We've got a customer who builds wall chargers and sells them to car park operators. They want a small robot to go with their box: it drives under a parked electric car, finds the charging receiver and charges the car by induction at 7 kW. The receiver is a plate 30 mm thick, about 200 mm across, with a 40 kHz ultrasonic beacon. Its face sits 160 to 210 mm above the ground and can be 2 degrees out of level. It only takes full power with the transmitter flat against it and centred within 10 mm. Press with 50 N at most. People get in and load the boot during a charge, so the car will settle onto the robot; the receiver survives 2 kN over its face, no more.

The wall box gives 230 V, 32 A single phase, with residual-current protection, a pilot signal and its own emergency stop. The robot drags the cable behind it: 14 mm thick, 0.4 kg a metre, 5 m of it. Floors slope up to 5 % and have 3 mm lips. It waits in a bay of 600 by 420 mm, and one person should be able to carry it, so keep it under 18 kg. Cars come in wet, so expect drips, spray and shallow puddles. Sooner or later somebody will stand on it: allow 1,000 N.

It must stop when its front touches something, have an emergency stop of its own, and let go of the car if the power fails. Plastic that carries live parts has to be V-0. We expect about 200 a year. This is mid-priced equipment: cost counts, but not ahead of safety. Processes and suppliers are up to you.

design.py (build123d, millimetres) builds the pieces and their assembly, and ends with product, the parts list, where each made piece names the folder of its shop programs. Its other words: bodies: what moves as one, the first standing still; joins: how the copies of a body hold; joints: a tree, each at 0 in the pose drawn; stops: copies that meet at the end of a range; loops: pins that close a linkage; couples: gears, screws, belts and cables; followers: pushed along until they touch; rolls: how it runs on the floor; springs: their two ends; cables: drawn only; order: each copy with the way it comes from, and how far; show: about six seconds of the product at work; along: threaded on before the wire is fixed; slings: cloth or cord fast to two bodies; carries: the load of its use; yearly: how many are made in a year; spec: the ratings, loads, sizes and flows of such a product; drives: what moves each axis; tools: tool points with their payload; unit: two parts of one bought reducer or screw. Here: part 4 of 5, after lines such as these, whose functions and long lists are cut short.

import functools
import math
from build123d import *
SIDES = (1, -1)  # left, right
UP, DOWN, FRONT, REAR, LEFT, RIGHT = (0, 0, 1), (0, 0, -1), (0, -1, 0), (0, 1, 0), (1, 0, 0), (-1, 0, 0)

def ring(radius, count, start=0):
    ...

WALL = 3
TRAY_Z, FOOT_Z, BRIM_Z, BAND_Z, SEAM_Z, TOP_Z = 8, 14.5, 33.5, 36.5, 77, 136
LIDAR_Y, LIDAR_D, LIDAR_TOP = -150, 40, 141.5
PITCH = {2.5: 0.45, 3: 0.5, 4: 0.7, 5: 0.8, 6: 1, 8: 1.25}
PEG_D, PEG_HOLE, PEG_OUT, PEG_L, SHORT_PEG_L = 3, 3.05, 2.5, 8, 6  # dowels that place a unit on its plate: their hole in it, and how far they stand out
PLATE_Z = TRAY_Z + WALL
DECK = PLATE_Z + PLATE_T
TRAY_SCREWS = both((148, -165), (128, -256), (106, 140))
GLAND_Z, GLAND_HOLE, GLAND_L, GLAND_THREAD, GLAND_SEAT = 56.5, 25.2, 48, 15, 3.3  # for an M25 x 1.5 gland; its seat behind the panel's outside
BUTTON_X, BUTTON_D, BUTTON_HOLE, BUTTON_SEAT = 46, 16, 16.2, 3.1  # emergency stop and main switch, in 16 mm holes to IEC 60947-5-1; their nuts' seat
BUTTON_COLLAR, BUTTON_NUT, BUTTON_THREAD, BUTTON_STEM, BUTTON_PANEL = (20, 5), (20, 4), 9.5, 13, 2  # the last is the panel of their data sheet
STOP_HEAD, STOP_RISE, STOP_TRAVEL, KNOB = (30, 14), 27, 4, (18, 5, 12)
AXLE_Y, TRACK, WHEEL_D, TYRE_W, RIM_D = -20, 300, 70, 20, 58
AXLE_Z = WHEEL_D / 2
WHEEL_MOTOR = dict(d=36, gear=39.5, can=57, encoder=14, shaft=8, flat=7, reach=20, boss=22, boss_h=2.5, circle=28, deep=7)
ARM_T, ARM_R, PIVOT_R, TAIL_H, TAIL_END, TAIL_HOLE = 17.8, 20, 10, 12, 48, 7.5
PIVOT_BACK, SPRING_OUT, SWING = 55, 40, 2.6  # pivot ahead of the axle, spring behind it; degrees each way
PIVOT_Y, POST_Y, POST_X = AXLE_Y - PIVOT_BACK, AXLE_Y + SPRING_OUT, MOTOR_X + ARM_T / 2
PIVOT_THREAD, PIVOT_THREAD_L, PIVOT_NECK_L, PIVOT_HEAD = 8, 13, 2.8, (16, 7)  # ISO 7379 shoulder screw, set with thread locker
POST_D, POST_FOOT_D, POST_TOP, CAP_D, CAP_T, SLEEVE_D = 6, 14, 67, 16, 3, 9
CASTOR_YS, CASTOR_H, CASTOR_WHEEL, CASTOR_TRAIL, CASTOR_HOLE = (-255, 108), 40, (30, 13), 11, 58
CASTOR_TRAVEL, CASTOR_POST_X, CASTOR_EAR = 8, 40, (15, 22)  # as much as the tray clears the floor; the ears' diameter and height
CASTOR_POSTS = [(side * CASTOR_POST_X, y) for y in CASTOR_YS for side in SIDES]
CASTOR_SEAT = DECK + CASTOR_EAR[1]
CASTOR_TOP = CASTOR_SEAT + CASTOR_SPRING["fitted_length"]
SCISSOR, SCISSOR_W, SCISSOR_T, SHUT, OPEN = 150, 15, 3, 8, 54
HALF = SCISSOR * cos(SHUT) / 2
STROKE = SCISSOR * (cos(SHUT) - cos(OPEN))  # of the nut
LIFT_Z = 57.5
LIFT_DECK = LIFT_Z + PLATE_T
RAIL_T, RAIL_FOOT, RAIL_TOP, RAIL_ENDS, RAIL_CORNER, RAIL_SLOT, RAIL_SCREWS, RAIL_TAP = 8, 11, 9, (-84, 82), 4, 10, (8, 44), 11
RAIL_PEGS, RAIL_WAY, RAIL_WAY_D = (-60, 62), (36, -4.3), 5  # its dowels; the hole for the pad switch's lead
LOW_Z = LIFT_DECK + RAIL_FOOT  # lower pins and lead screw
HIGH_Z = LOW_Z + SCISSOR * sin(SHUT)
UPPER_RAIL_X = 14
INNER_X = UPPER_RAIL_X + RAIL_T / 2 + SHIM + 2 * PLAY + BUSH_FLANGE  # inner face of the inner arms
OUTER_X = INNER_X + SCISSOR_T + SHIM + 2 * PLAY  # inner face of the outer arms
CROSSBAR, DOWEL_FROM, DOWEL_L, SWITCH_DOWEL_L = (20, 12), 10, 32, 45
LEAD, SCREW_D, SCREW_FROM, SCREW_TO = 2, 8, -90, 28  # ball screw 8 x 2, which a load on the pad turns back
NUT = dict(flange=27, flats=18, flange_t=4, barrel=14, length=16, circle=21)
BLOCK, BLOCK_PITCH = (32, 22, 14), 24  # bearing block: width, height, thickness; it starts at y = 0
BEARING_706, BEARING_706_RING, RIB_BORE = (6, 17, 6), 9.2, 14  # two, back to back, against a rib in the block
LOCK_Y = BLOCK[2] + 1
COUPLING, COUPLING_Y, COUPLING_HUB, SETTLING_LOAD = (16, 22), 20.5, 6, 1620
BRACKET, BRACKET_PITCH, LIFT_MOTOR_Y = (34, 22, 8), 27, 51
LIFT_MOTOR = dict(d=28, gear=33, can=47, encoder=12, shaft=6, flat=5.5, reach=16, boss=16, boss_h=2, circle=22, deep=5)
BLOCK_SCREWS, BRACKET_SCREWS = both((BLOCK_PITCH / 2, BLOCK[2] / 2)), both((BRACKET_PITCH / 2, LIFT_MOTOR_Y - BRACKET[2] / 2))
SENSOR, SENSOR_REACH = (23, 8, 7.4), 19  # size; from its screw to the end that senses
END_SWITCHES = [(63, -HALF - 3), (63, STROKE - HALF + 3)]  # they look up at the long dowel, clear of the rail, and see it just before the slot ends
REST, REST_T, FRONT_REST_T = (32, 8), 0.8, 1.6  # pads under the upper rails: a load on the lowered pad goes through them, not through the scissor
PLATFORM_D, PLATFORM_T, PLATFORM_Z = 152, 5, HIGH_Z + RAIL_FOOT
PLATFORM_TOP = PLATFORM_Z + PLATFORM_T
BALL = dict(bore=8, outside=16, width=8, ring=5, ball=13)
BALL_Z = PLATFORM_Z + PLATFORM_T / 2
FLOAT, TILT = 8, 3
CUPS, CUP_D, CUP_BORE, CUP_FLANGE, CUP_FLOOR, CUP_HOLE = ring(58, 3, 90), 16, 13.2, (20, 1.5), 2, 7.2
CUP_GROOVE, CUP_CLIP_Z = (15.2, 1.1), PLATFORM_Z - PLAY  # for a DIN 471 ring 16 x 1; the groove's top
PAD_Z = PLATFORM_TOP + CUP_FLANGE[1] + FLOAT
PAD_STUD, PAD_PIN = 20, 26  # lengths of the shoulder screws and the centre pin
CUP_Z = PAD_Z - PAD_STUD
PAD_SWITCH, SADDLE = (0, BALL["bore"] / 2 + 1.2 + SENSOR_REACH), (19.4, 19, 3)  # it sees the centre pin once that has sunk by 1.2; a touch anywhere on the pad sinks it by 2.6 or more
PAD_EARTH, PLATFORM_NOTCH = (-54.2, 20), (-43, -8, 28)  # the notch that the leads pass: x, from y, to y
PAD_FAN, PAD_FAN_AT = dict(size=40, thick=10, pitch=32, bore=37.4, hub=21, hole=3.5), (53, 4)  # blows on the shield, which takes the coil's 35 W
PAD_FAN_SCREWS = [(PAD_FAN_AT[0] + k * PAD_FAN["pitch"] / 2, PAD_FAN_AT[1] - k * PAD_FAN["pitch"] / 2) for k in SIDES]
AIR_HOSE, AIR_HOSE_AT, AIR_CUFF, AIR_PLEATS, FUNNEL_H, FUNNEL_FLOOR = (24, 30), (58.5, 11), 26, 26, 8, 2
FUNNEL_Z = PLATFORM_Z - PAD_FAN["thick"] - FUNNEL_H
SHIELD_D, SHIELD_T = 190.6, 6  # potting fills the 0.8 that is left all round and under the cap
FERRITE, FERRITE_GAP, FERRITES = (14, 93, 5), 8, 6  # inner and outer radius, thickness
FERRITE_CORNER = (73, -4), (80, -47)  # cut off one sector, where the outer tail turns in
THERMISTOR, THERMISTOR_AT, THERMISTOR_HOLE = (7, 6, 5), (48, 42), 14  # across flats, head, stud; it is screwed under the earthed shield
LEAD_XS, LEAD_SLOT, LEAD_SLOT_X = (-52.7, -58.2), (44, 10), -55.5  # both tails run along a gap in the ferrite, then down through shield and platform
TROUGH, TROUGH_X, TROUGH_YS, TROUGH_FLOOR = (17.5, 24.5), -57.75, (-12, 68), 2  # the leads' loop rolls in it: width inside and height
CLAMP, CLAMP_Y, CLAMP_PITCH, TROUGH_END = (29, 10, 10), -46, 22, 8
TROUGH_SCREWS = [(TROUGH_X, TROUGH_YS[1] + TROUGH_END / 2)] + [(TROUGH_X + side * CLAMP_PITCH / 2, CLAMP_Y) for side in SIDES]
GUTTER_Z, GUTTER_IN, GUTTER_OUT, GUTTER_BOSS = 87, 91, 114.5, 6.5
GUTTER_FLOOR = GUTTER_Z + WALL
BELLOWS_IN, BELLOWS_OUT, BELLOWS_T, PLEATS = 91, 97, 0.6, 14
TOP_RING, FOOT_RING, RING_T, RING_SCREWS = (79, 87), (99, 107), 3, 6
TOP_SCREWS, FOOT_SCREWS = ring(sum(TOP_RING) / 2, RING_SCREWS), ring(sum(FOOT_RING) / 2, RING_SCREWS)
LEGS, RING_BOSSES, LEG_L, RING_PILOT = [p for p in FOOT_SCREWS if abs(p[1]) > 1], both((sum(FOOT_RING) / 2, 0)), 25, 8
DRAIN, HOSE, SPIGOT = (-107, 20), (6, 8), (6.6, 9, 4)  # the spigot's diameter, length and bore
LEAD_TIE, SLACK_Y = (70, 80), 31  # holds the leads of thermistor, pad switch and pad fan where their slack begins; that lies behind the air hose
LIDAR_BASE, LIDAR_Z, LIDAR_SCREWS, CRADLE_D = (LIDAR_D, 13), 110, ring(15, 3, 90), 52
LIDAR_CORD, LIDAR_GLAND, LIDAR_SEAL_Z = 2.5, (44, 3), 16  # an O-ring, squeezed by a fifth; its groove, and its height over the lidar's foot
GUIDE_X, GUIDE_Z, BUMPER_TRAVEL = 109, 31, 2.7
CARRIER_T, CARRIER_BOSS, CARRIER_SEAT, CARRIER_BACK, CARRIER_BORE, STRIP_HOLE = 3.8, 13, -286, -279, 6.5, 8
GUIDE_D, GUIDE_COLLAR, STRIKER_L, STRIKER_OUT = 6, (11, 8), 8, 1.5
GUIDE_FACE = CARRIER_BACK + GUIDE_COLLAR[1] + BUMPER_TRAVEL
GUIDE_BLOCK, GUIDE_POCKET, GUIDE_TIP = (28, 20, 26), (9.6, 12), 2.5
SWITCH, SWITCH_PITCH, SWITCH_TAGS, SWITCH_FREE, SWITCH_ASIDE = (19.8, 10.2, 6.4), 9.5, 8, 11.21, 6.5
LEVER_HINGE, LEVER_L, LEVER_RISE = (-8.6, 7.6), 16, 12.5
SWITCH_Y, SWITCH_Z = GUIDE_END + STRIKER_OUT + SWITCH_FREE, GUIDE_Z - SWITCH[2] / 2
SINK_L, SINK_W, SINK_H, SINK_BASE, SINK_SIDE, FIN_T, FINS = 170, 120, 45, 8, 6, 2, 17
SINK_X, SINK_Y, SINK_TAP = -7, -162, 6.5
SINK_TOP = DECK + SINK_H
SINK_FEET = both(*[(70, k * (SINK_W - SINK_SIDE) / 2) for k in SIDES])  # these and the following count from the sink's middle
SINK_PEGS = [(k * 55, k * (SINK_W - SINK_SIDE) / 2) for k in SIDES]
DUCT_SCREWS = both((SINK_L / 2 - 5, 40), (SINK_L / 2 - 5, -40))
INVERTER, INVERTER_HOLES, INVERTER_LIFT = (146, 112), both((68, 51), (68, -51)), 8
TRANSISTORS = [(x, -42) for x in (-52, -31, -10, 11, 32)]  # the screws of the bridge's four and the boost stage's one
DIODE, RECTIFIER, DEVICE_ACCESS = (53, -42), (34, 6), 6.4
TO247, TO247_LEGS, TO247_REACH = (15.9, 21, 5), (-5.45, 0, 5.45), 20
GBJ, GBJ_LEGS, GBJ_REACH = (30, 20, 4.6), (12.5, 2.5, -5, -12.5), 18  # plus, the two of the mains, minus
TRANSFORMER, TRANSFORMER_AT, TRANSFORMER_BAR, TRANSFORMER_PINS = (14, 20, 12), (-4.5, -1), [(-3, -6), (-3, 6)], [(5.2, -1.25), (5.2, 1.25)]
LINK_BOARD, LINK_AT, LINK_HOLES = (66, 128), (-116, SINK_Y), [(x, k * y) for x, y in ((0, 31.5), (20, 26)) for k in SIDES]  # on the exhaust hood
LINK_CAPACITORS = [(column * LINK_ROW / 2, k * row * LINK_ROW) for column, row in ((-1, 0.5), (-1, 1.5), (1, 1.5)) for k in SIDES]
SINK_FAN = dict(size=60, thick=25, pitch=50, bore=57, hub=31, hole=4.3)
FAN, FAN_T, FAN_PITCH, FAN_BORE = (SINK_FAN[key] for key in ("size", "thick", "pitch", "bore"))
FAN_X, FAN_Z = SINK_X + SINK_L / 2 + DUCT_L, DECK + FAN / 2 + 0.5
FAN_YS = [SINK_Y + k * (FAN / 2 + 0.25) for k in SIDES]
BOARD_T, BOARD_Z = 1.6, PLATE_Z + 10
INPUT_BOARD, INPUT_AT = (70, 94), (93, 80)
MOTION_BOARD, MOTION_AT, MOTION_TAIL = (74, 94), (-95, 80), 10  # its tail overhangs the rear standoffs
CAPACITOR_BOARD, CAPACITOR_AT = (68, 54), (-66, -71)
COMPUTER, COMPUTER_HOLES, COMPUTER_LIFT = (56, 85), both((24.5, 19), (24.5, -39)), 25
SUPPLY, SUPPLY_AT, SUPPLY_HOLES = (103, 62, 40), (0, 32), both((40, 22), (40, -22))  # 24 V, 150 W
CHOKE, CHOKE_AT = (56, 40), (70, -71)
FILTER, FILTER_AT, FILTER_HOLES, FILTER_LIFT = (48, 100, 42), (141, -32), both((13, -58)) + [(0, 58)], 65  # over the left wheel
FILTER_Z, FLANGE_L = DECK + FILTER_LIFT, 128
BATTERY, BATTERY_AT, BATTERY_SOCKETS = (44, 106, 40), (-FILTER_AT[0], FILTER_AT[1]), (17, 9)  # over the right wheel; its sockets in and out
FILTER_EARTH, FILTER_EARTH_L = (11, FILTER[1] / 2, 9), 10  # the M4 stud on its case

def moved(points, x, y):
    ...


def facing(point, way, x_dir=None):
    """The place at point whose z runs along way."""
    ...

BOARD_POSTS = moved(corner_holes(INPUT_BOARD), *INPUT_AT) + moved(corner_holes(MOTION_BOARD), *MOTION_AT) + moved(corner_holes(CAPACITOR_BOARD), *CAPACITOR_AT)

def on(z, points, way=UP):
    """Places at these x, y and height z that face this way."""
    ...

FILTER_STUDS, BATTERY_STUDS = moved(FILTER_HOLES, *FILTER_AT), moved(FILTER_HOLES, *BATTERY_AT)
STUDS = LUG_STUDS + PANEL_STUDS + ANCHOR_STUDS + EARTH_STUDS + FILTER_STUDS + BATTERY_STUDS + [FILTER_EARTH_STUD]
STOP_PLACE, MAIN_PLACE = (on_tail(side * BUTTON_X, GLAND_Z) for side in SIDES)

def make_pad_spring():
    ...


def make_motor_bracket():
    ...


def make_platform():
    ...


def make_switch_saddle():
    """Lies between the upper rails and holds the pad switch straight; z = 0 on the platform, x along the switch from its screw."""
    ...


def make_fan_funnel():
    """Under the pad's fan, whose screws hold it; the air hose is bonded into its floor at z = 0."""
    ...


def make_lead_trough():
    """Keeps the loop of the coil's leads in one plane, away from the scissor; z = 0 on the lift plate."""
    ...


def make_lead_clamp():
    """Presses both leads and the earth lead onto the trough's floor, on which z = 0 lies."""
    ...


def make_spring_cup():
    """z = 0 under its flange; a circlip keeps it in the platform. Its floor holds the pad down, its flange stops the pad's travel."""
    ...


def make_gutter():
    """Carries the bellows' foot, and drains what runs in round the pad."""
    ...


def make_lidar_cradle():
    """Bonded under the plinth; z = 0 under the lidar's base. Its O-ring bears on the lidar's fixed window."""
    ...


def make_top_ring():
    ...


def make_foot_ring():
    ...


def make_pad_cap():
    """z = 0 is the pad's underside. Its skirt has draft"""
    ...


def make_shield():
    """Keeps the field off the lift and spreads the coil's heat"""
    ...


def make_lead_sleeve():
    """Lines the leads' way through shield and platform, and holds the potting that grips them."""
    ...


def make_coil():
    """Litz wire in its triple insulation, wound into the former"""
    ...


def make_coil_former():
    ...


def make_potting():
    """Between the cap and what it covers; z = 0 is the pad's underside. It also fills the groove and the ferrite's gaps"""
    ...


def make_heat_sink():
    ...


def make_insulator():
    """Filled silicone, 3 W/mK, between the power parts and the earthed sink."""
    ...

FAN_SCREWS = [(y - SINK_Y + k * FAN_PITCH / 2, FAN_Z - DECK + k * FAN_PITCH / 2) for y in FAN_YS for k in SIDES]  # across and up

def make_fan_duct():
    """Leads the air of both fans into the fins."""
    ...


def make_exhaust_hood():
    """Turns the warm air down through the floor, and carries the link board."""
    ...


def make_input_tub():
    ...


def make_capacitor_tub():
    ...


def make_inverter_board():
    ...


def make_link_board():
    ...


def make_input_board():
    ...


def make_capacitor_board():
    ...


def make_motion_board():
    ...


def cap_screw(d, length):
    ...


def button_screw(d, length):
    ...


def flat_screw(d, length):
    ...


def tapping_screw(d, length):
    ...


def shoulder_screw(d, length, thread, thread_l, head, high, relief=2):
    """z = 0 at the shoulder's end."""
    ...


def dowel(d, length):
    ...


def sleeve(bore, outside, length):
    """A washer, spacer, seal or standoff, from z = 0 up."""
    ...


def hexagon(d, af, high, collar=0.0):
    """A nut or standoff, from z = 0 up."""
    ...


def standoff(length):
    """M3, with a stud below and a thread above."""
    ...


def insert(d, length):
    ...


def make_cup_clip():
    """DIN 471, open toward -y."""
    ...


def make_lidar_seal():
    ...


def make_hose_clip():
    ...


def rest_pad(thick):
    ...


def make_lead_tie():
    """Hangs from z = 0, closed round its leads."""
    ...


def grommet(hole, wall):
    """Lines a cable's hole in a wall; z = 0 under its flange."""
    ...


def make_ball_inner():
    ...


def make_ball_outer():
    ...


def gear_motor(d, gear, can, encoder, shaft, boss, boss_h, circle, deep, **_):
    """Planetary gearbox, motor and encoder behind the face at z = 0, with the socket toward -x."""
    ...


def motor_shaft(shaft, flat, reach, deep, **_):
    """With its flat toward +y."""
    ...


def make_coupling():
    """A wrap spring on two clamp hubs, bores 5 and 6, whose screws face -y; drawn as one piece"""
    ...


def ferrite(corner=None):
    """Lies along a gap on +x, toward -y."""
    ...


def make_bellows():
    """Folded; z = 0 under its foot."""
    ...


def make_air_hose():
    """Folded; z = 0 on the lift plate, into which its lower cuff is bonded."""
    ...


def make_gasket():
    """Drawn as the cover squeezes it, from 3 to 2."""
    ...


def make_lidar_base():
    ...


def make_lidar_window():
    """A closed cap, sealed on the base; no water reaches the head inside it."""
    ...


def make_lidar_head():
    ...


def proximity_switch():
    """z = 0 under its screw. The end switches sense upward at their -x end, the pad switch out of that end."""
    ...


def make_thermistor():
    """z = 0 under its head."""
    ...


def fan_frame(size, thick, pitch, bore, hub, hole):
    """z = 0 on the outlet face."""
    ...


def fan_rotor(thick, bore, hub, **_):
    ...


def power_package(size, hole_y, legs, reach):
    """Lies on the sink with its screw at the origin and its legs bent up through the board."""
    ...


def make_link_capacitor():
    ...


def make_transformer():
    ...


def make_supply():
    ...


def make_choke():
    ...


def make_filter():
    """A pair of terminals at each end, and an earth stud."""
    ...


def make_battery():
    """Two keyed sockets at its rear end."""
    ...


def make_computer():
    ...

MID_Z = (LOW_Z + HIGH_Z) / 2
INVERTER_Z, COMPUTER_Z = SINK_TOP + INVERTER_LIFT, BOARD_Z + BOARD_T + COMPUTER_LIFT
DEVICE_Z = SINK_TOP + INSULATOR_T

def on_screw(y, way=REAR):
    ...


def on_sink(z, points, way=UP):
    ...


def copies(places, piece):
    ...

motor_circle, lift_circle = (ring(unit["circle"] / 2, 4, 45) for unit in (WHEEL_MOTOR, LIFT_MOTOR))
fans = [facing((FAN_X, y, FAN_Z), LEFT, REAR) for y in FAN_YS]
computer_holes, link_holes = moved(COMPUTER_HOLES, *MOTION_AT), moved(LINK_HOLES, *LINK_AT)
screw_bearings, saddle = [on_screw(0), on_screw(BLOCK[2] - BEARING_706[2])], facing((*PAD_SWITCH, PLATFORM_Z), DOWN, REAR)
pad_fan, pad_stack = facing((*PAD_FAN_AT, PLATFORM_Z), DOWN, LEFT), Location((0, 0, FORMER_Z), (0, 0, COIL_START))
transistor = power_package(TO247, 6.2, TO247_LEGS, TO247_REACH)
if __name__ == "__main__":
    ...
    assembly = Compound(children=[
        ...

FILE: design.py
        *copies(screw_bearings, sleeve(BEARING_706_RING + 0.1, *BEARING_706[1:])),  # Screw bearing outer
        *copies(screw_bearings, sleeve(BEARING_706[0], BEARING_706_RING, BEARING_706[2])),  # Screw bearing inner
        on_screw(BEARING_706[2]) * sleeve(6.05, 9, BLOCK[2] - 2 * BEARING_706[2]),  # Screw spacer-1
        on_screw(LOCK_Y - 1) * sleeve(6.05, 9, 1),  # Screw shim-1
        on_screw(LOCK_Y) * hexagon(6, 10, 3),  # Screw lock nut-1
        on_screw(COUPLING_Y) * make_coupling(),  # Coupling-1
        on_screw(LIFT_MOTOR_Y - BRACKET[2]) * make_motor_bracket(),  # Motor bracket-1
        on_screw(LIFT_MOTOR_Y, FRONT) * gear_motor(**LIFT_MOTOR),  # Lift motor-1
        on_screw(LIFT_MOTOR_Y, FRONT) * motor_shaft(**LIFT_MOTOR),  # Lift motor shaft-1
        *copies([on_screw(LIFT_MOTOR_Y - BRACKET[2], FRONT) * Pos(*p) for p in lift_circle], cap_screw(3, 12)),  # Lift motor screw
        *copies(on(LIFT_Z, BLOCK_SCREWS + BRACKET_SCREWS, DOWN), flat_screw(3, 10)),  # Block screw
        *copies(on(LIFT_DECK, END_SWITCHES), proximity_switch()),  # End switch
        *copies(on(LIFT_DECK + SENSOR[2], END_SWITCHES), button_screw(3, 12)),  # End switch screw
        *copies(on(LIFT_DECK + BLOCK[1], [(0, BLOCK[2] / 2), (0, LIFT_MOTOR_Y - BRACKET[2] / 2)]), rest_pad(REST_T)),  # Rest pad
        Location((0, -HALF, LOW_Z + CROSSBAR[0] / 2)) * rest_pad(FRONT_REST_T),  # Front rest pad-1
        Location((0, 0, PLATFORM_Z)) * make_platform(),  # Platform-1
        Location((0, 0, BALL_Z)) * make_ball_outer(),  # Ball bearing outer-1
        Location((0, 0, BALL_Z)) * make_ball_inner(),  # Ball bearing inner-1
        *copies(on(PLATFORM_TOP, CUPS), make_spring_cup()),  # Spring cup
        *copies(on(CUP_CLIP_Z - 1.05, CUPS), make_cup_clip()),  # Cup clip
        *copies(on(CUP_Z + CUP_FLOOR, CUPS), make_pad_spring()),  # Pad spring
        facing((*THERMISTOR_AT, PLATFORM_Z), DOWN) * grommet(THERMISTOR_HOLE, PLATFORM_T),  # Platform grommet-1
        facing((UPPER_RAIL_X - RAIL_T / 2, RAIL_WAY[0], HIGH_Z - RAIL_WAY[1]), RIGHT) * grommet(RAIL_WAY_D, RAIL_T),  # Rail grommet-1
        saddle * make_switch_saddle(),  # Switch saddle-1
        saddle * Pos(0, 0, SADDLE[2]) * proximity_switch(),  # Pad switch-1
        saddle * Pos(0, 0, SADDLE[2] + SENSOR[2]) * button_screw(3, 16),  # Pad switch screw-1
        pad_fan * fan_frame(**PAD_FAN),  # Pad fan frame-1
        pad_fan * fan_rotor(**PAD_FAN),  # Pad fan rotor-1
        Location((0, 0, FUNNEL_Z)) * make_fan_funnel(),  # Fan funnel-1
        Location((*AIR_HOSE_AT, LIFT_DECK)) * make_air_hose(),  # Air hose-1
        *copies(on(FUNNEL_Z, PAD_FAN_SCREWS, DOWN), cap_screw(3, 22)),  # Pad fan screw
        Location((0, 0, LIFT_DECK)) * make_lead_trough(),  # Lead trough-1
        Location((TROUGH_X, CLAMP_Y, LIFT_DECK + TROUGH_FLOOR)) * make_lead_clamp(),  # Lead clamp-1
        *copies(on(LIFT_Z, TROUGH_SCREWS, DOWN), tapping_screw(2.9, 13)),  # Trough screw
        Location() * make_gutter(),  # Gutter-1
        Location() * make_gasket(),  # Gasket-1
        Location((*DRAIN, TRAY_Z)) * sleeve(*HOSE, GUTTER_Z - TRAY_Z),  # Drain hose-1
        Location((*DRAIN, GUTTER_Z - 7)) * make_hose_clip(),  # Hose clip-1
        Location((*LEAD_TIE, GUTTER_Z)) * make_lead_tie(),  # Lead tie-1
        *copies(on(LIFT_DECK, LEGS), standoff(LEG_L)),  # Gutter standoff
        *copies(on(GUTTER_FLOOR + BELLOWS_T + RING_T, LEGS), button_screw(3, 16)),  # Gutter screw
        *copies(on(GUTTER_FLOOR + BELLOWS_T + RING_T, RING_BOSSES), tapping_screw(2.9, 9.5)),  # Foot ring screw
        Location((0, 0, GUTTER_FLOOR)) * make_bellows(),  # Bellows-1
        Location((0, 0, GUTTER_FLOOR + BELLOWS_T)) * make_foot_ring(),  # Foot ring-1
        Location((0, 0, PAD_Z - BELLOWS_T - RING_T)) * make_top_ring(),  # Top ring-1
        *copies(on(PAD_Z - BELLOWS_T - RING_T, TOP_SCREWS, DOWN), button_screw(3, 8)),  # Top ring screw
        # pad
        Location((0, 0, PAD_Z)) * make_shield(),  # Shield-1
        Location((0, 0, PAD_Z + SHIELD_T - PAD_PIN)) * dowel(BALL["bore"], PAD_PIN),  # Pad pin-1
        *copies(on(PAD_Z, CUPS, DOWN), shoulder_screw(5, PAD_STUD, 4, 5, 9, 4, 1.2)),  # Pad screw
        facing((*PAD_EARTH, PAD_Z - 1), DOWN) * button_screw(4, 6),  # Earth screw-1
        Location((LEAD_SLOT_X, 0, PAD_Z)) * make_lead_sleeve(),  # Lead sleeve-1
        *copies([pad_stack * Location((0, 0, -FERRITE[2]), (0, 0, k * 360 / FERRITES)) for k in range(1, FERRITES)], ferrite()),  # Ferrite
        pad_stack * Pos(0, 0, -FERRITE[2]) * ferrite(FERRITE_CORNER),  # Notched ferrite-1
        pad_stack * make_coil_former(),  # Coil former-1
        pad_stack * make_coil(),  # Coil-1
        Location((0, 0, PAD_Z)) * make_potting(),  # Potting-1
        facing((*THERMISTOR_AT, PAD_Z), DOWN) * make_thermistor(),  # Thermistor-1
        Location((0, 0, PAD_Z)) * make_pad_cap(),  # Pad cap-1
        # lidar
        Location((0, LIDAR_Y, LIDAR_Z)) * make_lidar_cradle(),  # Lidar cradle-1
        Location((0, LIDAR_Y, LIDAR_Z + LIDAR_SEAL_Z)) * make_lidar_seal(),  # Lidar seal-1
        Location((0, LIDAR_Y, LIDAR_Z)) * make_lidar_base(),  # Lidar base-1
        Location((0, LIDAR_Y, LIDAR_Z + LIDAR_BASE[1] + 0.1)) * make_lidar_head(),  # Lidar head-1
        Location((0, LIDAR_Y, LIDAR_Z + LIDAR_BASE[1])) * make_lidar_window(),  # Lidar window-1
        *copies(on(LIDAR_Z - WALL, moved(LIDAR_SCREWS, 0, LIDAR_Y), DOWN), button_screw(2.5, 8)),  # Lidar screw
        # power and cooling
        Location((SINK_X, SINK_Y, DECK)) * make_heat_sink(),  # Heat sink-1
        *copies(on_sink(PLATE_Z, SINK_FEET, DOWN), flat_screw(3, 10)),  # Sink screw
        *copies(on_sink(DECK - PEG_OUT, SINK_PEGS), dowel(PEG_D, PEG_L)),  # Sink dowel
        Location((SINK_X, SINK_Y, SINK_TOP)) * make_insulator(),  # Insulator-1
        *copies(on_sink(DEVICE_Z, TRANSISTORS), transistor),  # Transistor
        Location((SINK_X, SINK_Y, DEVICE_Z)) * Pos(*DIODE) * transistor,  # Boost diode-1
        Location((SINK_X, SINK_Y, DEVICE_Z)) * Pos(*RECTIFIER) * power_package(GBJ, 7.5, GBJ_LEGS, GBJ_REACH),  # Rectifier-1

        *copies(on_sink(DEVICE_Z + TO247[2], TRANSISTORS + [DIODE]) + on_sink(DEVICE_Z + GBJ[2], [RECTIFIER]), button_screw(3, 10)),  # Device screw
        *copies(on_sink(SINK_TOP, INVERTER_HOLES), standoff(INVERTER_LIFT)),  # Inverter standoff
        Location((SINK_X, SINK_Y, INVERTER_Z)) * make_inverter_board(),  # Inverter board-1
        Location((SINK_X, SINK_Y, INVERTER_Z + BOARD_T)) * Pos(*TRANSFORMER_AT) * make_transformer(),  # Current transformer-1
        Location((*LINK_AT, INVERTER_Z)) * make_link_board(),  # Link board-1
        *copies(on(INVERTER_Z + BOARD_T, moved(LINK_CAPACITORS, *LINK_AT)), make_link_capacitor()),  # Link capacitor
        *copies(on(INVERTER_Z, link_holes), insert(3, 6)),  # Hood insert
        Location((SINK_X + SINK_L / 2, SINK_Y, DECK)) * make_fan_duct(),  # Fan duct-1
        Location((SINK_X - SINK_L / 2, SINK_Y, DECK)) * make_exhaust_hood(),  # Exhaust hood-1
        *copies(on_sink(SINK_TOP + 3, DUCT_SCREWS), button_screw(3, 8)),  # Duct screw
        *copies(fans, fan_frame(**SINK_FAN)),  # Fan frame
        *copies(fans, fan_rotor(**SINK_FAN)),  # Fan rotor
        *copies([facing((FAN_X + FAN_T, SINK_Y + y, DECK + z), LEFT) for y, z in FAN_SCREWS], tapping_screw(3.5, 32)),  # Fan screw
        Location((*CHOKE_AT, DECK)) * make_choke(),  # Boost choke-1
        facing((*CHOKE_AT, PLATE_Z), DOWN) * flat_screw(4, 12),  # Choke screw-1
        *copies(on(FILTER_Z - FILTER_LIFT, FILTER_STUDS + BATTERY_STUDS), hexagon(4, 7, FILTER_LIFT)),  # Filter standoff
        Location((*FILTER_AT, FILTER_Z)) * make_filter(),  # Mains filter-1
        Location((*BATTERY_AT, FILTER_Z)) * make_battery(),  # Buffer battery-1
        *copies(on(FILTER_Z + 1, FILTER_STUDS + BATTERY_STUDS), button_screw(4, 10)),  # Filter screw
        Location((*SUPPLY_AT, DECK)) * make_supply(),  # Auxiliary supply-1
        *copies(on(PLATE_Z, moved(SUPPLY_HOLES, *SUPPLY_AT), DOWN), flat_screw(3, 6)),  # Supply screw
        # boards
        Location((*INPUT_AT, DECK)) * make_input_tub(),  # Input tub-1
        Location((*CAPACITOR_AT, DECK)) * make_capacitor_tub(),  # Capacitor tub-1
        Location((*INPUT_AT, BOARD_Z)) * make_input_board(),  # Input board-1
        Location((*MOTION_AT, BOARD_Z)) * make_motion_board(),  # Motion board-1
        Location((*CAPACITOR_AT, BOARD_Z)) * make_capacitor_board(),  # Capacitor board-1
        *copies(on(BOARD_Z + BOARD_T, BOARD_POSTS) + on_sink(INVERTER_Z + BOARD_T, INVERTER_HOLES) + on(INVERTER_Z + BOARD_T, link_holes), button_screw(3, 6)),  # Board screw
        Location((*MOTION_AT, COMPUTER_Z)) * make_computer(),  # Navigation computer-1
        *copies(on(BOARD_Z + BOARD_T, computer_holes), hexagon(2.5, 5, COMPUTER_LIFT)),  # Computer standoff
        *copies(on(BOARD_Z, computer_holes, DOWN) + on(COMPUTER_Z + BOARD_T, computer_holes), button_screw(2.5, 8)),  # Computer screw
    ])


# ================================================================ Product
def numbered(name, first, last=None):
    return [f"{name}-{k}" for k in range(first, (last or first) + 1)]


def unit(k, *names):
    """The copies in the k-th of several like units (0: left or front); a name may come with its count in each."""
    counted = [name if isinstance(name, tuple) else (name, 1) for name in names]
    return [copy for name, count in counted for copy in numbered(name, k * count + 1, (k + 1) * count)]


def joined(how, first, second):
    """Each of first to the one or to the matching copy of second."""
    return [[a, second[k * len(second) // len(first)], how] for k, a in enumerate(first)]


def put(names, way=None, travel=40, **more):
    return {"put": [names] if isinstance(names, str) else names, **({"from": way, "travel": travel} if way else {}), **more}


def group(name, *steps):
    return {"group": name, "steps": list(steps)}


def made(material, finish, *names):
    return {name: {"folder": name.lower().replace(" ", "_"), "material": material, "finish": finish} for name in names}


def bought(name, what, material=None, finish=None, grams=None, **more):
    given = {"material": material, "finish": finish, "grams": grams}
    return {name: {"bought": what, **{key: value for key, value in given.items() if value}, **more}}


def threads(d, places, start, end, male=False, pitch=None):
    return [{"male": male, "d": d, "pitch": pitch or PITCH[d], "from": [x, y, start], "to": [x, y, end]} for x, y in places]


def hinge(name, on, moves, at, axis, **more):
    return {"name": name, "type": "hinge", "on": on, "moves": moves, "at": at, "axis": axis, **more}


def slide(name, on, moves, at, axis, travel, **more):
    return {"name": name, "type": "slide", "on": on, "moves": moves, "at": at, "axis": axis, "range": travel, **more}


HANDS, ENDS, AXIS = ("left", "right"), ("front", "rear"), [(0, 0)]
GLOSS, SATIN, BLACK, NYLON = "#c9ced8 paint", "#b4bac6 paint", "#17191b plastic", "#3a3c40 plastic"
ALU, SHEET, STAINLESS, ACETAL = "aluminium 6061-T6", "aluminium 5052-H32", "stainless steel 303", "acetal (POM)"
WHEEL_UNIT = "planetary gear motor 36 mm, 51 to 1, 24 V, 110 rpm, 1.5 N m, Hall encoder, side socket"
LIFT_UNIT = "planetary gear motor 28 mm, 19 to 1, 24 V 15 W, 200 rpm, 0.4 N m, Hall encoder, side socket"
SCREW_UNIT = "ball screw 8 x 2 x 118, end machined, with flanged nut"
CASTOR_UNIT = "swivel castor, top plate 40 x 36, 30 x 13 polyurethane, 20 kg"
FAN_UNIT, PAD_FAN_UNIT = "axial fan with brushless motor, 60 x 60 x 25, 24 V 4 W, 55 m3/h", "axial fan with brushless motor, 40 x 40 x 10, 24 V 1.5 W, 17 m3/h"
LIDAR_UNIT = "sealed 360 degree lidar with brushless motor, 5 V 1 W, 12 m, under a fixed window of 40"
STOP_UNIT, MAIN_UNIT = "emergency stop button 16 mm, 30 mm head, twist release, 2 NC", "sealed rotary main switch 16 mm, two-pole, 24 V 10 A"
BUTTON_MALE, BUTTON_FEMALE = threads(BUTTON_D, AXIS, -BUTTON_THREAD, -0.5, True, 1), threads(BUTTON_D, AXIS, -BUTTON_PANEL - BUTTON_NUT[1], -BUTTON_PANEL, pitch=1)
SWITCH_UNIT = "sealed lever microswitch 20 x 10 x 6.4, changeover, 5 A"
GLAND_UNIT = "cable gland M25 x 1.5 with saddle clamp and bend guard, long thread, cable 13 to 17 mm, nylon, IP68"
FOAM_STRIP, FILTER_FOAM = "self-adhesive EPDM foam sealing strip 3 x 3", "flame-retardant polyurethane filter foam 30 ppi, UL94 HF-1"
BALL_UNIT, SCREW_BEARING = "plastic spherical plain bearing 8 x 16 x 8, bore E10", "angular contact ball bearing 706A, 30 degrees, 6 x 17 x 6"

PIECES = {
    **made("PC-ABS V0", GLOSS, "Top cover"), **made("PC-ABS V0", SATIN, "Band", "Rear panel"), **made("ABS V0", BLACK, "Tray", "Gutter"),
    **made("rubber EPDM", "black rubber", "Bumper strip"), **made("PA12", BLACK, "Bumper carrier"), **made("PBT-GF30 V0", "#5c6670 plastic", "Pad cap"),
    **made("PA12", NYLON, "Front boss", "Rear boss", "Receiver holder", "Lidar cradle", "Bumper bracket", "Fan duct", "Fan funnel"), **made("PC V0", BLACK, "Coil former"),
    **made("PA12", NYLON, "Castor collar", "Castor well", "Left wheel well", "Right wheel well", "Switch saddle"),
    **made("PC-ABS V0", BLACK, "Seam strap", "Vent baffle", "Grille baffle", "Exhaust hood", "Lead sleeve", "Lead trough", "Lead clamp", "Input tub", "Capacitor tub"),
    **made("structural steel S355", "zinc steel", "Base plate"), **made(SHEET, "aluminium", "Cable anchor", "Panel lug", "Lift plate", "Platform", "Top ring", "Foot ring"),
    **made(ALU, "aluminium", "Swing arm", "Pivot block", "Bearing housing", "Wheel hub", "Spring post", "Lift post", "Rest post", "Rail", "Crossbar", "Bearing block", "Motor bracket", "Shield"),
    **made(STAINLESS, "stainless steel", "Bumper guide", "Axle", "Castor post", "Foot pin", "Top pin"), **made("stainless steel 420", "stainless steel", "Middle pin", "Slider pin"),
    **made(ACETAL, "white plastic", "Spring cap", "Slide block", "Spring cup"),
    **made("spring steel", "blackened steel", "Wheel spring", "Castor spring", "Pad spring", "Bumper spring"),
    **made("FR4", "green", "Input board", "Motion board", "Capacitor board", "Inverter board", "Link board"),
    **made("stainless spring steel 301", "stainless steel", "Scissor arm"), **made("TPU", "dark grey rubber", "Tyre"),
    **made("aluminium 6063-T6", "aluminium", "Heat sink", "Band lug"), **made("silicone", "light grey rubber", "Insulator"),
    # units
    **bought("Wheel motor", WHEEL_UNIT, "steel and zinc", "steel", 409, threads=threads(3, ring(WHEEL_MOTOR["circle"] / 2, 4, 45), 0, -WHEEL_MOTOR["deep"])),
    **bought("Wheel motor shaft", WHEEL_UNIT, "steel C45", "steel", 11),
    **bought("Lift motor", LIFT_UNIT, "steel and zinc", "steel", 225, threads=threads(3, ring(LIFT_MOTOR["circle"] / 2, 4, 45), 0, -LIFT_MOTOR["deep"])),
    **bought("Lift motor shaft", LIFT_UNIT, "steel C45", "steel", 5),
    **bought("Lead screw", SCREW_UNIT, "hardened steel", "rolled steel", 34, threads=threads(SCREW_D, AXIS, SCREW_FROM, -2, True, LEAD) + threads(6, AXIS, LOCK_Y - 1, COUPLING_Y - 1, True)),
    **bought("Lead nut", SCREW_UNIT, "hardened steel", "steel", 21, threads=threads(SCREW_D, AXIS, NUT["flange_t"], NUT["flange_t"] - NUT["length"], pitch=LEAD)),
    **bought("Coupling", "wrap-spring slip coupling 16 x 22, clamp hubs 5 and 6, slips at 0.18 N m one way and 0.05 the other", "steel and aluminium", "aluminium", 14),
    **bought("Castor plate", CASTOR_UNIT, "zinc steel", "zinc steel", 34), **bought("Castor fork", CASTOR_UNIT, "zinc steel", "zinc steel", 14), **bought("Castor wheel", CASTOR_UNIT, "polyurethane", "grey plastic", 11),
    **bought("Fan frame", FAN_UNIT, "pbt, glass-filled", "black plastic", 38), **bought("Fan rotor", FAN_UNIT, "pbt, glass-filled", "dark grey plastic", 26),
    **bought("Pad fan frame", PAD_FAN_UNIT, "pbt, glass-filled", "black plastic", 10), **bought("Pad fan rotor", PAD_FAN_UNIT, "pbt, glass-filled", "dark grey plastic", 6),
    **bought("Lidar base", LIDAR_UNIT, "pc", "black plastic", 29, threads=threads(2.5, LIDAR_SCREWS, 0, 6)), **bought("Lidar head", LIDAR_UNIT, "pc", "black plastic", 13),
    **bought("Lidar window", LIDAR_UNIT, "pc", "#0c0d0f plastic", 5),
    **bought("Emergency stop body", STOP_UNIT, "pa6", "black plastic", 5, threads=BUTTON_MALE), **bought("Emergency stop head", STOP_UNIT, "pa6", "red plastic", 6),
    **bought("Emergency stop nut", STOP_UNIT, "pa6", "grey plastic", 1.5, threads=BUTTON_FEMALE), **bought("Emergency stop contacts", STOP_UNIT, "pa6", "grey plastic", 5),
    **bought("Main switch body", MAIN_UNIT, "pa6", "black plastic", 5, threads=BUTTON_MALE), **bought("Main switch knob", MAIN_UNIT, "pa6", "black plastic", 2.5),
    **bought("Main switch nut", MAIN_UNIT, "pa6", "grey plastic", 1.5, threads=BUTTON_FEMALE), **bought("Main switch contacts", MAIN_UNIT, "pa6", "grey plastic", 5),
    **bought("Bumper switch", SWITCH_UNIT, "pbt", "black plastic", 1.6), **bought("Switch lever", SWITCH_UNIT, "stainless steel 301", "stainless steel", 0.15),
    **bought("End switch", "inductive proximity sensor 23 x 8 x 7.4, top sensing, 24 V, NPN open collector, 2.5 mm, IP68", "pbt", "orange plastic", 4),
    **bought("Pad switch", "inductive proximity sensor 23 x 8 x 7.4, front sensing, 24 V, PNP, normally closed, 2.5 mm, IP68", "pbt", "orange plastic", 4),
    **bought("Ultrasonic receiver", "sealed ultrasonic receiver 40 kHz, 14 x 9", "aluminium", "black plastic", 4),
    **bought("Thermistor", "screw-in NTC thermistor probe 10 k, M4, 7 across flats", "brass", "brass", 2.5, threads=threads(4, AXIS, 0, -THERMISTOR[2], True)),
    **bought("Ferrite", "power ferrite sector 60 degrees, 186 x 28 x 5, MnZn", "ferrite", "dark grey", 91),
    **bought("Notched ferrite", "power ferrite sector 60 degrees, 186 x 28 x 5, MnZn, one corner ground off", "ferrite", "dark grey", 82),
    **bought("Coil", "triple-insulated litz wire 8 mm2, strands of 0.05, 4.8 over all, 3.6 m", "copper", "orange plastic", 290),
    **bought("Potting", "two-part soft polyurethane potting compound, 1.5 W/mK, 130 C", "polyurethane", "light grey rubber", 120),
    **bought("Seam seal", "self-adhesive EPDM sealing strip 18 x 2", "rubber", "black rubber", 60), **bought("Tray seal", FOAM_STRIP, "foam", "black foam", 2),
    **bought("Left well seal", FOAM_STRIP, "foam", "black foam", 0.3), **bought("Right well seal", FOAM_STRIP, "foam", "black foam", 0.3),
    **bought("Bumper seal", "self-adhesive EPDM sealing strip 12 x 1, 50 Shore A, trimmed", "rubber", "black rubber", 4), **bought("Housing seal", "EPDM sealing washer 35 x 49 x 1", "rubber", "black rubber", 1),
    **bought("Vent filter", f"{FILTER_FOAM}, 55 x 17 x 5", "foam", "black foam", 0.15), **bought("Grille filter", f"{FILTER_FOAM}, 75 x 27 x 6", "foam", "black foam", 0.4),
    **bought("Bellows", "round pleated bellows 182 x 194, 28 to 140 long, flanged", "coated fabric", "black fabric", 70),
    **bought("Air hose", "round pleated bellows 24 x 30, 22 to 135 long, with cuffs", "coated fabric", "black fabric", 5),
    **bought("Gasket", FOAM_STRIP, "foam", "black foam", 1),
    **bought("Transistor", "SiC MOSFET 650 V 25 milliohm, TO-247", "epoxy", "black plastic", 6), **bought("Boost diode", "SiC Schottky diode 650 V 40 A, TO-247", "epoxy", "black plastic", 6),
    **bought("Rectifier", "bridge rectifier GBJ5010, 1000 V 50 A", "epoxy", "black plastic", 7),
    **bought("Link capacitor", "snap-in electrolytic capacitor 390 uF 450 V, 30 x 35, 105 C, 2.3 A at 100 Hz and 85 C", "aluminium", "dark blue plastic", 38),
    **bought("Current transformer", "current sense transformer 1 to 200, 50 A, 20 to 200 kHz, 14 x 20 x 12", "ferrite and copper", "black plastic", 9),
    **bought("Buffer battery", "buffer battery 24 V 1 Ah, LiFePO4, with charger, protection, thermistor and supply-good output, flanged", "abs", "black plastic", 330),
    **bought("Boost choke", "potted toroidal choke 150 uH 32 A, 56 x 40", "copper and iron powder", "black plastic", 480, threads=threads(4, AXIS, 0, 11)),
    **bought("Mains filter", "two-stage mains filter 250 V 32 A, flanged, with screw terminals and M4 earth stud", "tinned steel", "tin", 520,
             threads=[{"male": True, "d": 4, "pitch": PITCH[4], "from": FILTER_EARTH, "to": tuple(Vector(FILTER_EARTH) + (0, FILTER_EARTH_L, 0))}]),
    **bought("Platform grommet", "flanged cable grommet 12 x 14 x 6", "rubber", "black rubber", 0.4), **bought("Rail grommet", "flanged cable grommet 3 x 5 x 9", "rubber", "black rubber", 0.15),
    **bought("Drain hose", "silicone hose 6 x 8", "silicone", "clear", 2, tube=HOSE[1]),
    **bought("Auxiliary supply", "enclosed power supply 230 V to 24 V 150 W, 6.3 A, 103 x 62 x 40", "aluminium", "aluminium", 330, threads=threads(3, SUPPLY_HOLES, 0, 4)),
    **bought("Navigation computer", "single-board computer 85 x 56, 5 V 7 W, with radio and inertial sensor", "FR4", "green", 70),
    **bought("Cable gland", GLAND_UNIT, "pa6", "black plastic", 24, threads=threads(25, AXIS, 0, -GLAND_THREAD, True, 1.5)), **bought("Gland nut", GLAND_UNIT, "pa6", "black plastic", 3, threads=threads(25, AXIS, 0, 6, pitch=1.5)),
    **bought("Earth tag", "insulated crimp ring terminal M4, bent 90 degrees, for 2.5 to 6 mm2", "tinned copper", "yellow plastic", 2),
    **bought("Pilot tag", "insulated crimp ring terminal M4, bent 90 degrees, for 0.1 to 0.5 mm2", "tinned copper", "green plastic", 0.5),
    **bought("Lead tie", "self-adhesive cable tie mount 12.5 x 12.5 with tie 2.5 x 100", "pa6", "white plastic", 0.8),
    **bought("Hose clip", "spring band hose clip 8 x 5", "spring steel", "zinc steel", 0.7, flexible=True),
    **bought("Rest pad", "self-adhesive rubber pad 32 x 8 x 0.8", "rubber", "black rubber", 0.25), **bought("Front rest pad", "self-adhesive rubber pad 32 x 8 x 1.6", "rubber", "black rubber", 0.5),
    # bearings and seals
    **bought("Wheel bearing outer", "BEARING 6900"), **bought("Wheel bearing inner", "BEARING 6900"),
    **bought("Screw bearing outer", SCREW_BEARING, "bearing steel", "steel", 5), **bought("Screw bearing inner", SCREW_BEARING, "bearing steel", "steel", 1.5),
    **bought("Ball bearing outer", BALL_UNIT, "filled pa6", "dark grey plastic", 0.5), **bought("Ball bearing inner", BALL_UNIT, "filled pa6", "dark grey plastic", 0.5),
    **bought("Pivot bush", "flanged plain bush 10 x 12 x 7, flange 18, plastic", "filled pa6", "dark grey plastic", 0.6),
    **bought("Arm bush", "flanged plain bush 6 x 8 x 4, flange 12, plastic", "filled pa6", "dark grey plastic", 0.22),
    **bought("Thrust washer", "plastic thrust washer 6 x 12 x 2", "filled pa6", "dark grey plastic", 0.2),
    **bought("Axle seal", "rotary shaft seal 14 x 22 x 4, type A, nbr", "rubber", "black rubber", 2), **bought("Lidar seal", "ORING 39x2.5"),
    **bought("Seal sleeve", "hardened inner ring IR 10 x 14 x 13", "bearing steel", "steel", 7.5),
    # fasteners
    **bought("Circlip", "bore circlip DIN 472 22 x 1, groove 23 x 1.1", "spring steel", "blackened steel", 1.1, flexible=True),
    **bought("Cup clip", "shaft circlip DIN 471 16 x 1, groove 15.2 x 1.1", "spring steel", "blackened steel", 0.76, flexible=True),
    **bought("Crossbar dowel", "hardened dowel pin 6 m6 x 32, stainless, ISO 8734", "stainless steel 420", "stainless steel", 7),
    **bought("Switch dowel", "hardened dowel pin 6 m6 x 45, stainless, ISO 8734", "stainless steel 420", "stainless steel", 9.9),
    **bought("Pin clip", "DIN6799 5", flexible=True), **bought("Guide clip", "DIN6799 5", flexible=True),
    **bought("Pivot screw", "shoulder screw 10 x 20, M8, ISO 7379, 12.9", "alloy steel 12.9", "blackened steel", 27, threads=threads(PIVOT_THREAD, AXIS, -PIVOT_NECK_L, -PIVOT_THREAD_L, True)),
    **bought("Pad screw", "shoulder screw 5 x 20, M4 x 5, stainless", "stainless steel", "stainless steel", 5.3, threads=threads(4, AXIS, -1.2, -5, True)),
    **bought("Inverter standoff", "hexagon standoff M3 x 8, male-female, brass", "brass", "brass", 1.7, threads=threads(3, AXIS, 0, -6, True) + threads(3, AXIS, INVERTER_LIFT, INVERTER_LIFT - 6)),
    **bought("Gutter standoff", "hexagon standoff M3 x 25, male-female, brass", "brass", "brass", 5, threads=threads(3, AXIS, 0, -6, True) + threads(3, AXIS, LEG_L, LEG_L - 10)),
    **bought("Computer standoff", "hexagon standoff M2.5 x 25, female-female, 5 across flats, brass", "brass", "brass", 3.5, threads=threads(2.5, AXIS, 0, COMPUTER_LIFT)),
    **bought("Filter standoff", "hexagon standoff M4 x 65, female-female, steel", "steel", "zinc steel", 16, threads=threads(4, AXIS, 0, FILTER_LIFT)),
    **bought("Wheel washer", "large or penny washer ISO7093 M4, 12 x 1, zinc steel", "steel", "zinc steel", 0.77), **bought("Axle shim", "shim ring DIN 988 10 x 13 x 1.1", "steel", "steel", 0.45),
    **bought("Screw shim", "shim ring 6 x 9 x 1", "steel", "steel", 0.3), **bought("Screw spacer", "ground spacer ring 6 x 9 x 2", "steel", "steel", 0.55),
    **bought("Bumper screw", "ISO7380 M3x12", finish="blackened steel"),
    **{name: {"bought": size} for size, names in {
        "STUD M4x12": ["Stud"], "STANDOFF M3x10": ["Board standoff"], "CLINCH M3": ["Tray nut"], "INSERT M4x8": ["Boss insert"], "INSERT M3x6": ["Bracket insert", "Castor insert", "Hood insert"],
        "ISO10511 M4": ["Stud nut"], "ISO4035 M6": ["Screw lock nut"], "ISO4026 M4x6": ["Set screw"], "ISO4026 M3x8": ["Striker"], "ISO2338 8x26": ["Pad pin"],
        "ISO2338 3x8": ["Pivot dowel", "Sink dowel"], "ISO2338 3x6": ["Rail dowel"], "ISO4762 M3x22": ["Pad fan screw"], "ISO7380 M4x10": ["Wheel screw", "Filter screw"], "TAPPING 2.9x13": ["Trough screw"],
        "ISO10642 M3x6": ["Supply screw"], "ISO10642 M3x8": ["Tray screw", "Bracket screw"], "ISO10642 M3x10": ["Block screw", "Sink screw"], "ISO10642 M3x12": ["Rail screw"],
        "ISO10642 M4x8": ["Spring post screw", "Castor post screw", "Rest post screw"], "ISO10642 M4x10": ["Cover screw"], "ISO10642 M4x12": ["Pivot block screw", "Lift post screw", "Choke screw"],
        "ISO7380 M2.5x8": ["Lidar screw", "Computer screw"], "ISO7380 M3x6": ["Board screw"], "ISO7380 M3x8": ["Castor screw", "Top ring screw", "Duct screw"],
        "ISO7380 M3x10": ["Spring cap screw", "Device screw"], "ISO7380 M3x12": ["End switch screw"], "ISO7380 M4x6": ["Earth screw"],
        "ISO4762 M3x12": ["Lift motor screw", "Lead nut screw"], "ISO4762 M3x50": ["Housing screw"],
        "TAPPING 2.2x13": ["Switch screw"], "ISO7380 M3x16": ["Gutter screw", "Pad switch screw"], "TAPPING 2.9x9.5": ["Foot ring screw"], "TAPPING 3.5x32": ["Fan screw"]}.items() for name in names},
}

BODIES = {
    "frame": ["Base plate-1"],
    "bumper": ["Bumper carrier-1", "Bumper strip-1", "Bumper seal-1", *unit(0, ("Bumper screw", 2), ("Bumper guide", 2), ("Guide clip", 2), ("Striker", 2))],
    "lead screw": unit(0, "Lead screw", ("Screw bearing inner", 2), "Screw spacer", "Screw shim", "Screw lock nut", "Coupling", "Lift motor shaft"),
    "crossbar": unit(0, "Crossbar", "Switch dowel", "Crossbar dowel", "Lead nut", ("Lead nut screw", 4), ("Slide block", 2), "Front rest pad"),
    "platform": [*unit(0, "Platform", "Ball bearing outer", ("Spring cup", 3), ("Cup clip", 3), "Platform grommet", "Rail grommet", "Switch saddle", "Pad switch", "Pad switch screw", "Pad fan frame", ("Pad fan screw", 2), "Top pin"),
                 *unit(0, "Fan funnel", "Air hose"), *unit(1, ("Rail", 2), ("Rail screw", 4), ("Rail dowel", 4)), *unit(2, ("Thrust washer", 2), ("Pin clip", 2))],
    "pad fan rotor": ["Pad fan rotor-1"],
    "slider": ["Slider pin-1", *unit(3, ("Pin clip", 2)), *unit(1, ("Slide block", 2))],
    "ball": ["Ball bearing inner-1"],
    "pad": ["Earth tag-3"] + unit(0, "Shield", "Pad pin", ("Pad screw", 3), "Earth screw", "Lead sleeve", ("Ferrite", FERRITES - 1), "Notched ferrite", "Coil former", "Coil", "Potting", "Thermistor", "Pad cap",
                                  "Bellows", "Top ring", ("Top ring screw", RING_SCREWS)),
    "lidar head": ["Lidar head-1"],
    "stop head": ["Emergency stop head-1"],
    "main knob": ["Main switch knob-1"],
}
JOINTS = [
    slide("lift", "frame", "crossbar", (0, -HALF, LOW_Z), REAR, [0, STROKE]),
    hinge("lift screw", "frame", "lead screw", (0, BLOCK[2] / 2, LOW_Z), REAR),
    hinge("platform level", "left inner arm", "platform", (INNER_X, HALF, HIGH_Z), LEFT, range=[SHUT - OPEN, 0]),
    slide("upper slide", "platform", "slider", (0, -HALF, HIGH_Z), REAR, [0, STROKE]),
    {"name": "pad", "type": "ball", "on": "platform", "moves": "ball", "at": (0, 0, BALL_Z), "axis": UP, "range": {"tilt": [-TILT, TILT], "lean": [-TILT, TILT], "turn": [-1, 1]}, "after": {"pad float": -FLOAT / 2}},
    slide("pad float", "ball", "pad", (0, 0, BALL_Z), UP, [-FLOAT, 0]),
    hinge("pad fan", "platform", "pad fan rotor", (*PAD_FAN_AT, PLATFORM_Z - PAD_FAN["thick"] / 3), UP),
    slide("bumper", "frame", "bumper", (0, GUIDE_FACE, GUIDE_Z), REAR, [0, BUMPER_TRAVEL]),
    hinge("lidar", "frame", "lidar head", (0, LIDAR_Y, LIDAR_TOP - 8), UP),
    slide("emergency stop", "frame", "stop head", tuple(STOP_PLACE.position), tuple(-Plane(STOP_PLACE).z_dir), [0, STOP_TRAVEL]),
    hinge("main switch", "frame", "main knob", tuple(MAIN_PLACE.position), tuple(Plane(MAIN_PLACE).z_dir), range=[0, 90]),
]
# Screws in metal and the lead screw's lock nut go in with thread locker, the bellows' flanges are bedded in sealant, and the live terminals are covered with
# silicone once they are wired; none of these is listed
JOINS = [
    *joined("press", unit(0, ("Stud", len(STUDS)), ("Board standoff", len(BOARD_POSTS)), ("Tray nut", len(TRAY_SCREWS))), ["Base plate-1"]),
    *joined("press", numbered("Castor insert", 1, 8), numbered("Castor well", 1, 2)), *joined("glue", numbered("Castor collar", 1, 2), ["Base plate-1"]),
    *joined("press", numbered("Hood insert", 1, len(LINK_HOLES)), ["Exhaust hood-1"]),
    *joined("press", numbered("Pivot dowel", 1, 4), numbered("Pivot block", 1, 2)), *joined("press", numbered("Sink dowel", 1, 2), ["Heat sink-1"]), *joined("press", numbered("Rail dowel", 1, 8), numbered("Rail", 1, 4)),
    *joined("press", numbered("Boss insert", 1, 4), unit(0, ("Front boss", 2), ("Rear boss", 2))),
    *joined("press", numbered("Bracket insert", 1, 4), numbered("Bumper bracket", 1, 2)),
    *joined("glue", unit(0, ("Front boss", 2), ("Rear boss", 2), ("Receiver holder", 4), ("Vent baffle", 2), "Lidar cradle"), ["Top cover-1"]),
    *joined("press", numbered("Vent filter", 1, 2), numbered("Vent baffle", 1, 2)), *joined("press", numbered("Grille filter", 1, 2), numbered("Grille baffle", 1, 2)),
    *joined("glue", numbered("Ultrasonic receiver", 1, 4), numbered("Receiver holder", 1, 4)),
    *joined("glue", unit(0, ("Band lug", 6), ("Seam strap", 2), "Seam seal", "Tray seal"), ["Band-1"]),
    *joined("glue", unit(0, ("Panel lug", 2), ("Seam strap", 2), ("Grille baffle", 2), "Seam seal", "Tray seal"), ["Rear panel-1"]),
    *joined("glue", unit(0, "Left wheel well", "Right wheel well", "Input tub", "Capacitor tub"), ["Base plate-1"]),
    *joined("glue", unit(0, "Left well seal", "Right well seal", "Bumper seal", "Air hose"), unit(0, "Left wheel well", "Right wheel well", "Bumper carrier", "Fan funnel")),
    *joined("press", numbered("Housing seal", 1, 2), numbered("Bearing housing", 1, 2)),
    ["Bumper strip-1", "Bumper carrier-1", "glue"], ["Gasket-1", "Gutter-1", "glue"], ["Lead tie-1", "Gutter-1", "glue"], ["Drain hose-1", "Gutter-1", "press"], ["Hose clip-1", "Drain hose-1", "clamp"],
    *joined("glue", unit(0, ("Rest pad", 2), "Front rest pad"), ["Bearing block-1", "Motor bracket-1", "Crossbar-1"]),
    *joined("snap", numbered("Cup clip", 1, 3), numbered("Spring cup", 1, 3)),
    *joined("snap", numbered("Guide clip", 1, 2), numbered("Bumper guide", 1, 2)),
    *joined("glue", numbered("Striker", 1, 2), numbered("Bumper guide", 1, 2)),  # thread locker keeps the switching point
    *joined("press", numbered("Pivot bush", 1, 4), numbered("Swing arm", 1, 2)),
    *joined("press", numbered("Wheel bearing outer", 1, 4), numbered("Bearing housing", 1, 2)),
    *joined("press", numbered("Wheel bearing inner", 1, 4), numbered("Axle", 1, 2)),
    *joined("press", numbered("Axle seal", 1, 2), numbered("Bearing housing", 1, 2)),
    *joined("snap", numbered("Circlip", 1, 2), numbered("Bearing housing", 1, 2)),
    *joined("overmould", numbered("Tyre", 1, 2), numbered("Wheel hub", 1, 2)),
    *joined("press", numbered("Arm bush", 1, 12), numbered("Scissor arm", 1, 4)),
    *joined("snap", numbered("Pin clip", 1, 4), unit(0, ("Middle pin", 2), ("Foot pin", 2))), *joined("snap", numbered("Pin clip", 5, 8), unit(0, "Top pin", "Slider pin")),
    *joined("press", unit(0, "Switch dowel", "Crossbar dowel"), ["Crossbar-1"]),
    *joined("press", numbered("Slide block", 1, 4), ["Switch dowel-1", "Crossbar dowel-1", "Slider pin-1", "Slider pin-1"]),
    *joined("press", numbered("Screw bearing outer", 1, 2), ["Bearing block-1"]), *joined("press", numbered("Screw bearing inner", 1, 2), ["Lead screw-1"]),
    *joined("clamp", ["Lead screw-1", "Lift motor shaft-1"], ["Coupling-1"]),
    ["Ball bearing outer-1", "Platform-1", "glue"], ["Platform grommet-1", "Platform-1", "press"], ["Rail grommet-1", "Rail-3", "press"], ["Pad pin-1", "Shield-1", "press"],
    *joined("glue", unit(0, ("Ferrite", FERRITES - 1), "Notched ferrite", "Lead sleeve", "Potting"), ["Shield-1"]),
    *joined("glue", unit(0, ("Ferrite", FERRITES - 1), "Notched ferrite", "Coil", "Potting"), ["Coil former-1"]), ["Pad cap-1", "Potting-1", "glue"],
    *joined("solder", unit(0, ("Transistor", len(TRANSISTORS)), "Boost diode", "Rectifier", "Current transformer"), ["Inverter board-1"]),
    *joined("solder", numbered("Link capacitor", 1, len(LINK_CAPACITORS)), ["Link board-1"]),
]
LOOPS = [{"between": ["right inner arm", "platform"], "at": (-INNER_X, HALF, HIGH_Z), "axis": LEFT}]
STOPS = [
    {"joint": "lift", "at": 0, "between": ["Slide block-1", "Rail-1"]}, {"joint": "lift", "at": STROKE, "between": ["Slide block-1", "Rail-1"]},
    {"joint": "pad float", "at": 0, "between": ["Pad screw-1", "Spring cup-1"]}, {"joint": "pad float", "at": -FLOAT, "between": ["Shield-1", "Spring cup-1"]},
    {"joint": "bumper", "at": 0, "between": ["Guide clip-1", "Bumper bracket-1"]}, {"joint": "bumper", "at": BUMPER_TRAVEL, "between": ["Bumper guide-1", "Bumper bracket-1"]},
]
SPRINGS = [{"copy": f"Pad spring-{k + 1}", "from": ["platform", (x, y, CUP_Z + CUP_FLOOR)], "to": ["pad", (x, y, PAD_Z)]} for k, (x, y) in enumerate(CUPS)]
DRIVES = [
    {"joint": "lift", "by": ["Lift motor-1", "Lift motor shaft-1"], "rated": 500, "peak": 510, "speed": 6.7},  # the coupling's 0.18 N m and 200 rpm on a lead of 2 at an efficiency of 0.9
    {"joint": "pad fan", "by": ["Pad fan frame-1", "Pad fan rotor-1"], "rated": 0.0005, "peak": 0.001, "speed": 51000},
    {"joint": "lidar", "by": ["Lidar base-1", "Lidar head-1"], "rated": 0.002, "peak": 0.005, "speed": 3600},
]
FOLLOWERS, CASTOR_SPRINGS = [], (numbered("Wheel spring", 3, 4), numbered("Castor spring", 1, 2))

for k, (hand, end, side) in enumerate(zip(HANDS, ENDS, SIDES)):
    post = (side * POST_X, POST_Y)
    BODIES |= {
        f"{hand} swing arm": unit(k, "Swing arm", ("Pivot bush", 2), "Wheel motor", "Bearing housing", ("Housing screw", 4), "Circlip", ("Wheel bearing outer", 2), "Axle seal", "Housing seal"),
        f"{hand} wheel": unit(k, "Axle", "Wheel motor shaft", ("Wheel bearing inner", 2), "Axle shim", "Seal sleeve", "Set screw", "Wheel hub", "Tyre", "Wheel washer", "Wheel screw"),
        f"{hand} inner arm": unit(k, "Scissor arm", ("Arm bush", 3), "Middle pin", "Pin clip", "Thrust washer"),
        f"{hand} outer arm": unit(k + 2, "Scissor arm", ("Arm bush", 3)),
        f"{hand} switch lever": unit(k, "Switch lever"),
        f"{end} castor well": unit(k, "Castor well", ("Castor insert", 4), "Castor plate", ("Castor screw", 4)),
        f"{end} fork": unit(k, "Castor fork"), f"{end} castor wheel": unit(k, "Castor wheel"), f"fan rotor {k + 1}": unit(k, "Fan rotor"),
    }
    JOINTS += [
        hinge(f"{hand} suspension", "frame", f"{hand} swing arm", (side * POST_X, PIVOT_Y, AXLE_Z), LEFT, range=[-SWING, SWING], lifted=True),  # in use, over dips and bumps of the floor
        hinge(f"{hand} wheel", f"{hand} swing arm", f"{hand} wheel", (side * TRACK / 2, AXLE_Y, AXLE_Z), LEFT),
        hinge(f"{hand} inner arm", "crossbar", f"{hand} inner arm", (side * INNER_X, -HALF, LOW_Z), LEFT, range=[0, OPEN - SHUT]),
        hinge(f"{hand} outer arm", "frame", f"{hand} outer arm", (side * OUTER_X, HALF, LOW_Z), LEFT, range=[SHUT - OPEN, 0]),
        hinge(f"{hand} bumper switch", "frame", f"{hand} switch lever", (side * GUIDE_X + SWITCH_ASIDE - LEVER_HINGE[0], SWITCH_Y - LEVER_HINGE[1], GUIDE_Z), DOWN, range=[0, 10.5]),
        slide(f"{end} castor travel", "frame", f"{end} castor well", (0, CASTOR_YS[k], CASTOR_SEAT), UP, [0, CASTOR_TRAVEL]),
        hinge(f"{end} castor swivel", f"{end} castor well", f"{end} fork", (0, CASTOR_YS[k], CASTOR_H - 6), UP),
        hinge(f"{end} castor wheel", f"{end} fork", f"{end} castor wheel", (0, CASTOR_YS[k] + CASTOR_TRAIL, CASTOR_WHEEL[0] / 2), LEFT),
        hinge(f"fan {k + 1}", "frame", f"fan rotor {k + 1}", (FAN_X + 8, FAN_YS[k], FAN_Z), LEFT),
    ]
    LOOPS += [{"between": [f"{hand} inner arm", f"{hand} outer arm"], "at": (side * OUTER_X, 0, MID_Z), "axis": LEFT},
              {"between": [f"{hand} outer arm", "slider"], "at": (side * OUTER_X, -HALF, HIGH_Z), "axis": LEFT}]
    STOPS += [{"joint": f"{hand} suspension", "at": -SWING, "between": unit(k, "Swing arm", "Spring post")}, {"joint": f"{hand} suspension", "at": SWING, "between": unit(k, "Swing arm", "Spring cap")}]
    STOPS += [{"joint": f"{end} castor travel", "at": at, "between": [f"Castor well-{k + 1}", stop]} for at, stop in ((0, "Base plate-1"), (CASTOR_TRAVEL, f"Castor post-{2 * k + 1}"))]
    SPRINGS += [{"copy": spring, "from": [f"{end} castor well", (*at, CASTOR_SEAT)], "to": ["frame", (*at, CASTOR_TOP)]} for spring, at in zip(CASTOR_SPRINGS[k], CASTOR_POSTS[2 * k:])]
    SPRINGS += [{"copy": f"Wheel spring-{k + 1}", "from": [f"{hand} swing arm", (*post, AXLE_Z + TAIL_H / 2)], "to": ["frame", (*post, POST_TOP)]},
                {"copy": f"Bumper spring-{k + 1}", "from": ["bumper", (side * GUIDE_X, CARRIER_BACK + GUIDE_COLLAR[1], GUIDE_Z)], "to": ["frame", (side * GUIDE_X, GUIDE_FACE + GUIDE_POCKET[1], GUIDE_Z)]}]
    DRIVES += [{"joint": f"{hand} wheel", "by": unit(k, "Wheel motor", "Wheel motor shaft"), "rated": 1.5, "peak": 3, "speed": 330},  # run at 55 rpm
               {"joint": f"fan {k + 1}", "by": unit(k, "Fan frame", "Fan rotor"), "rated": 0.002, "peak": 0.004, "speed": 27000}]
    FOLLOWERS += [{"joint": f"{hand} bumper switch", "between": unit(k, "Switch lever", "Striker"), "toward": -1}]


def drive_steps(k):
    out, inward, top = (SIDES[k], 0, 0), (-SIDES[k], 0, 0), (0, 0, SIDES[k])
    one = lambda name: unit(k, name)
    bearing = lambda n: unit(2 * k + n, "Wheel bearing outer", "Wheel bearing inner")
    return [
        group(f"wheel {k}", put(one("Wheel hub")), put(one("Tyre"), in_place="poured")),  # injected round the hub
        group(f"axle {k}", put(one("Bearing housing")), put(one("Circlip"), out, 25), put(bearing(0), inward, 20), put(one("Axle"), inward, 50), put(one("Axle shim"), out, 30),
              put(bearing(1), out, 30), put(one("Seal sleeve"), out, 25), put(one("Axle seal"), out, 20)),
        group(f"pivot {k}", put(one("Pivot block")), put(unit(k, ("Pivot dowel", 2)), DOWN, 8)),
        group(f"wheel motor {k}", put(unit(k, "Wheel motor", "Wheel motor shaft"))),
        group(f"drive {k}", put(one("Swing arm")), put(unit(2 * k, "Pivot bush"), inward, 12), put(unit(2 * k + 1, "Pivot bush"), out, 12), put(f"@wheel motor {k}", inward, 25), put(f"@axle {k}", out, 25),
              put(unit(k, ("Housing screw", 4)), out, 60), put(one("Set screw"), top, 20), put(f"@pivot {k}", inward, 10), put(one("Pivot screw"), out, 35)),
    ]


def scissor_steps(k):
    out, inward = (SIDES[k], 0, 0), (-SIDES[k], 0, 0)
    return [
        group(f"outer arm {k}", put(unit(k + 2, "Scissor arm")), put(unit(k + 2, ("Arm bush", 3)), out, 8)),
        group(f"scissor {k}", put(unit(k, "Scissor arm")), put(unit(k, ("Arm bush", 3)), inward, 8), put(unit(k, "Thrust washer"), out, 5), put(f"@outer arm {k}", out, 10),
              put(unit(k, "Middle pin"), out, 18), put(unit(k, "Pin clip"), UP, 15)),
    ]


def each_side(*steps):
    """For the left side, then the right: steps of a function that gives the copies, and a travel outward."""
    return [put(names(k), (SIDES[k], 0, 0), travel) for names, travel in steps for k in (0, 1)]
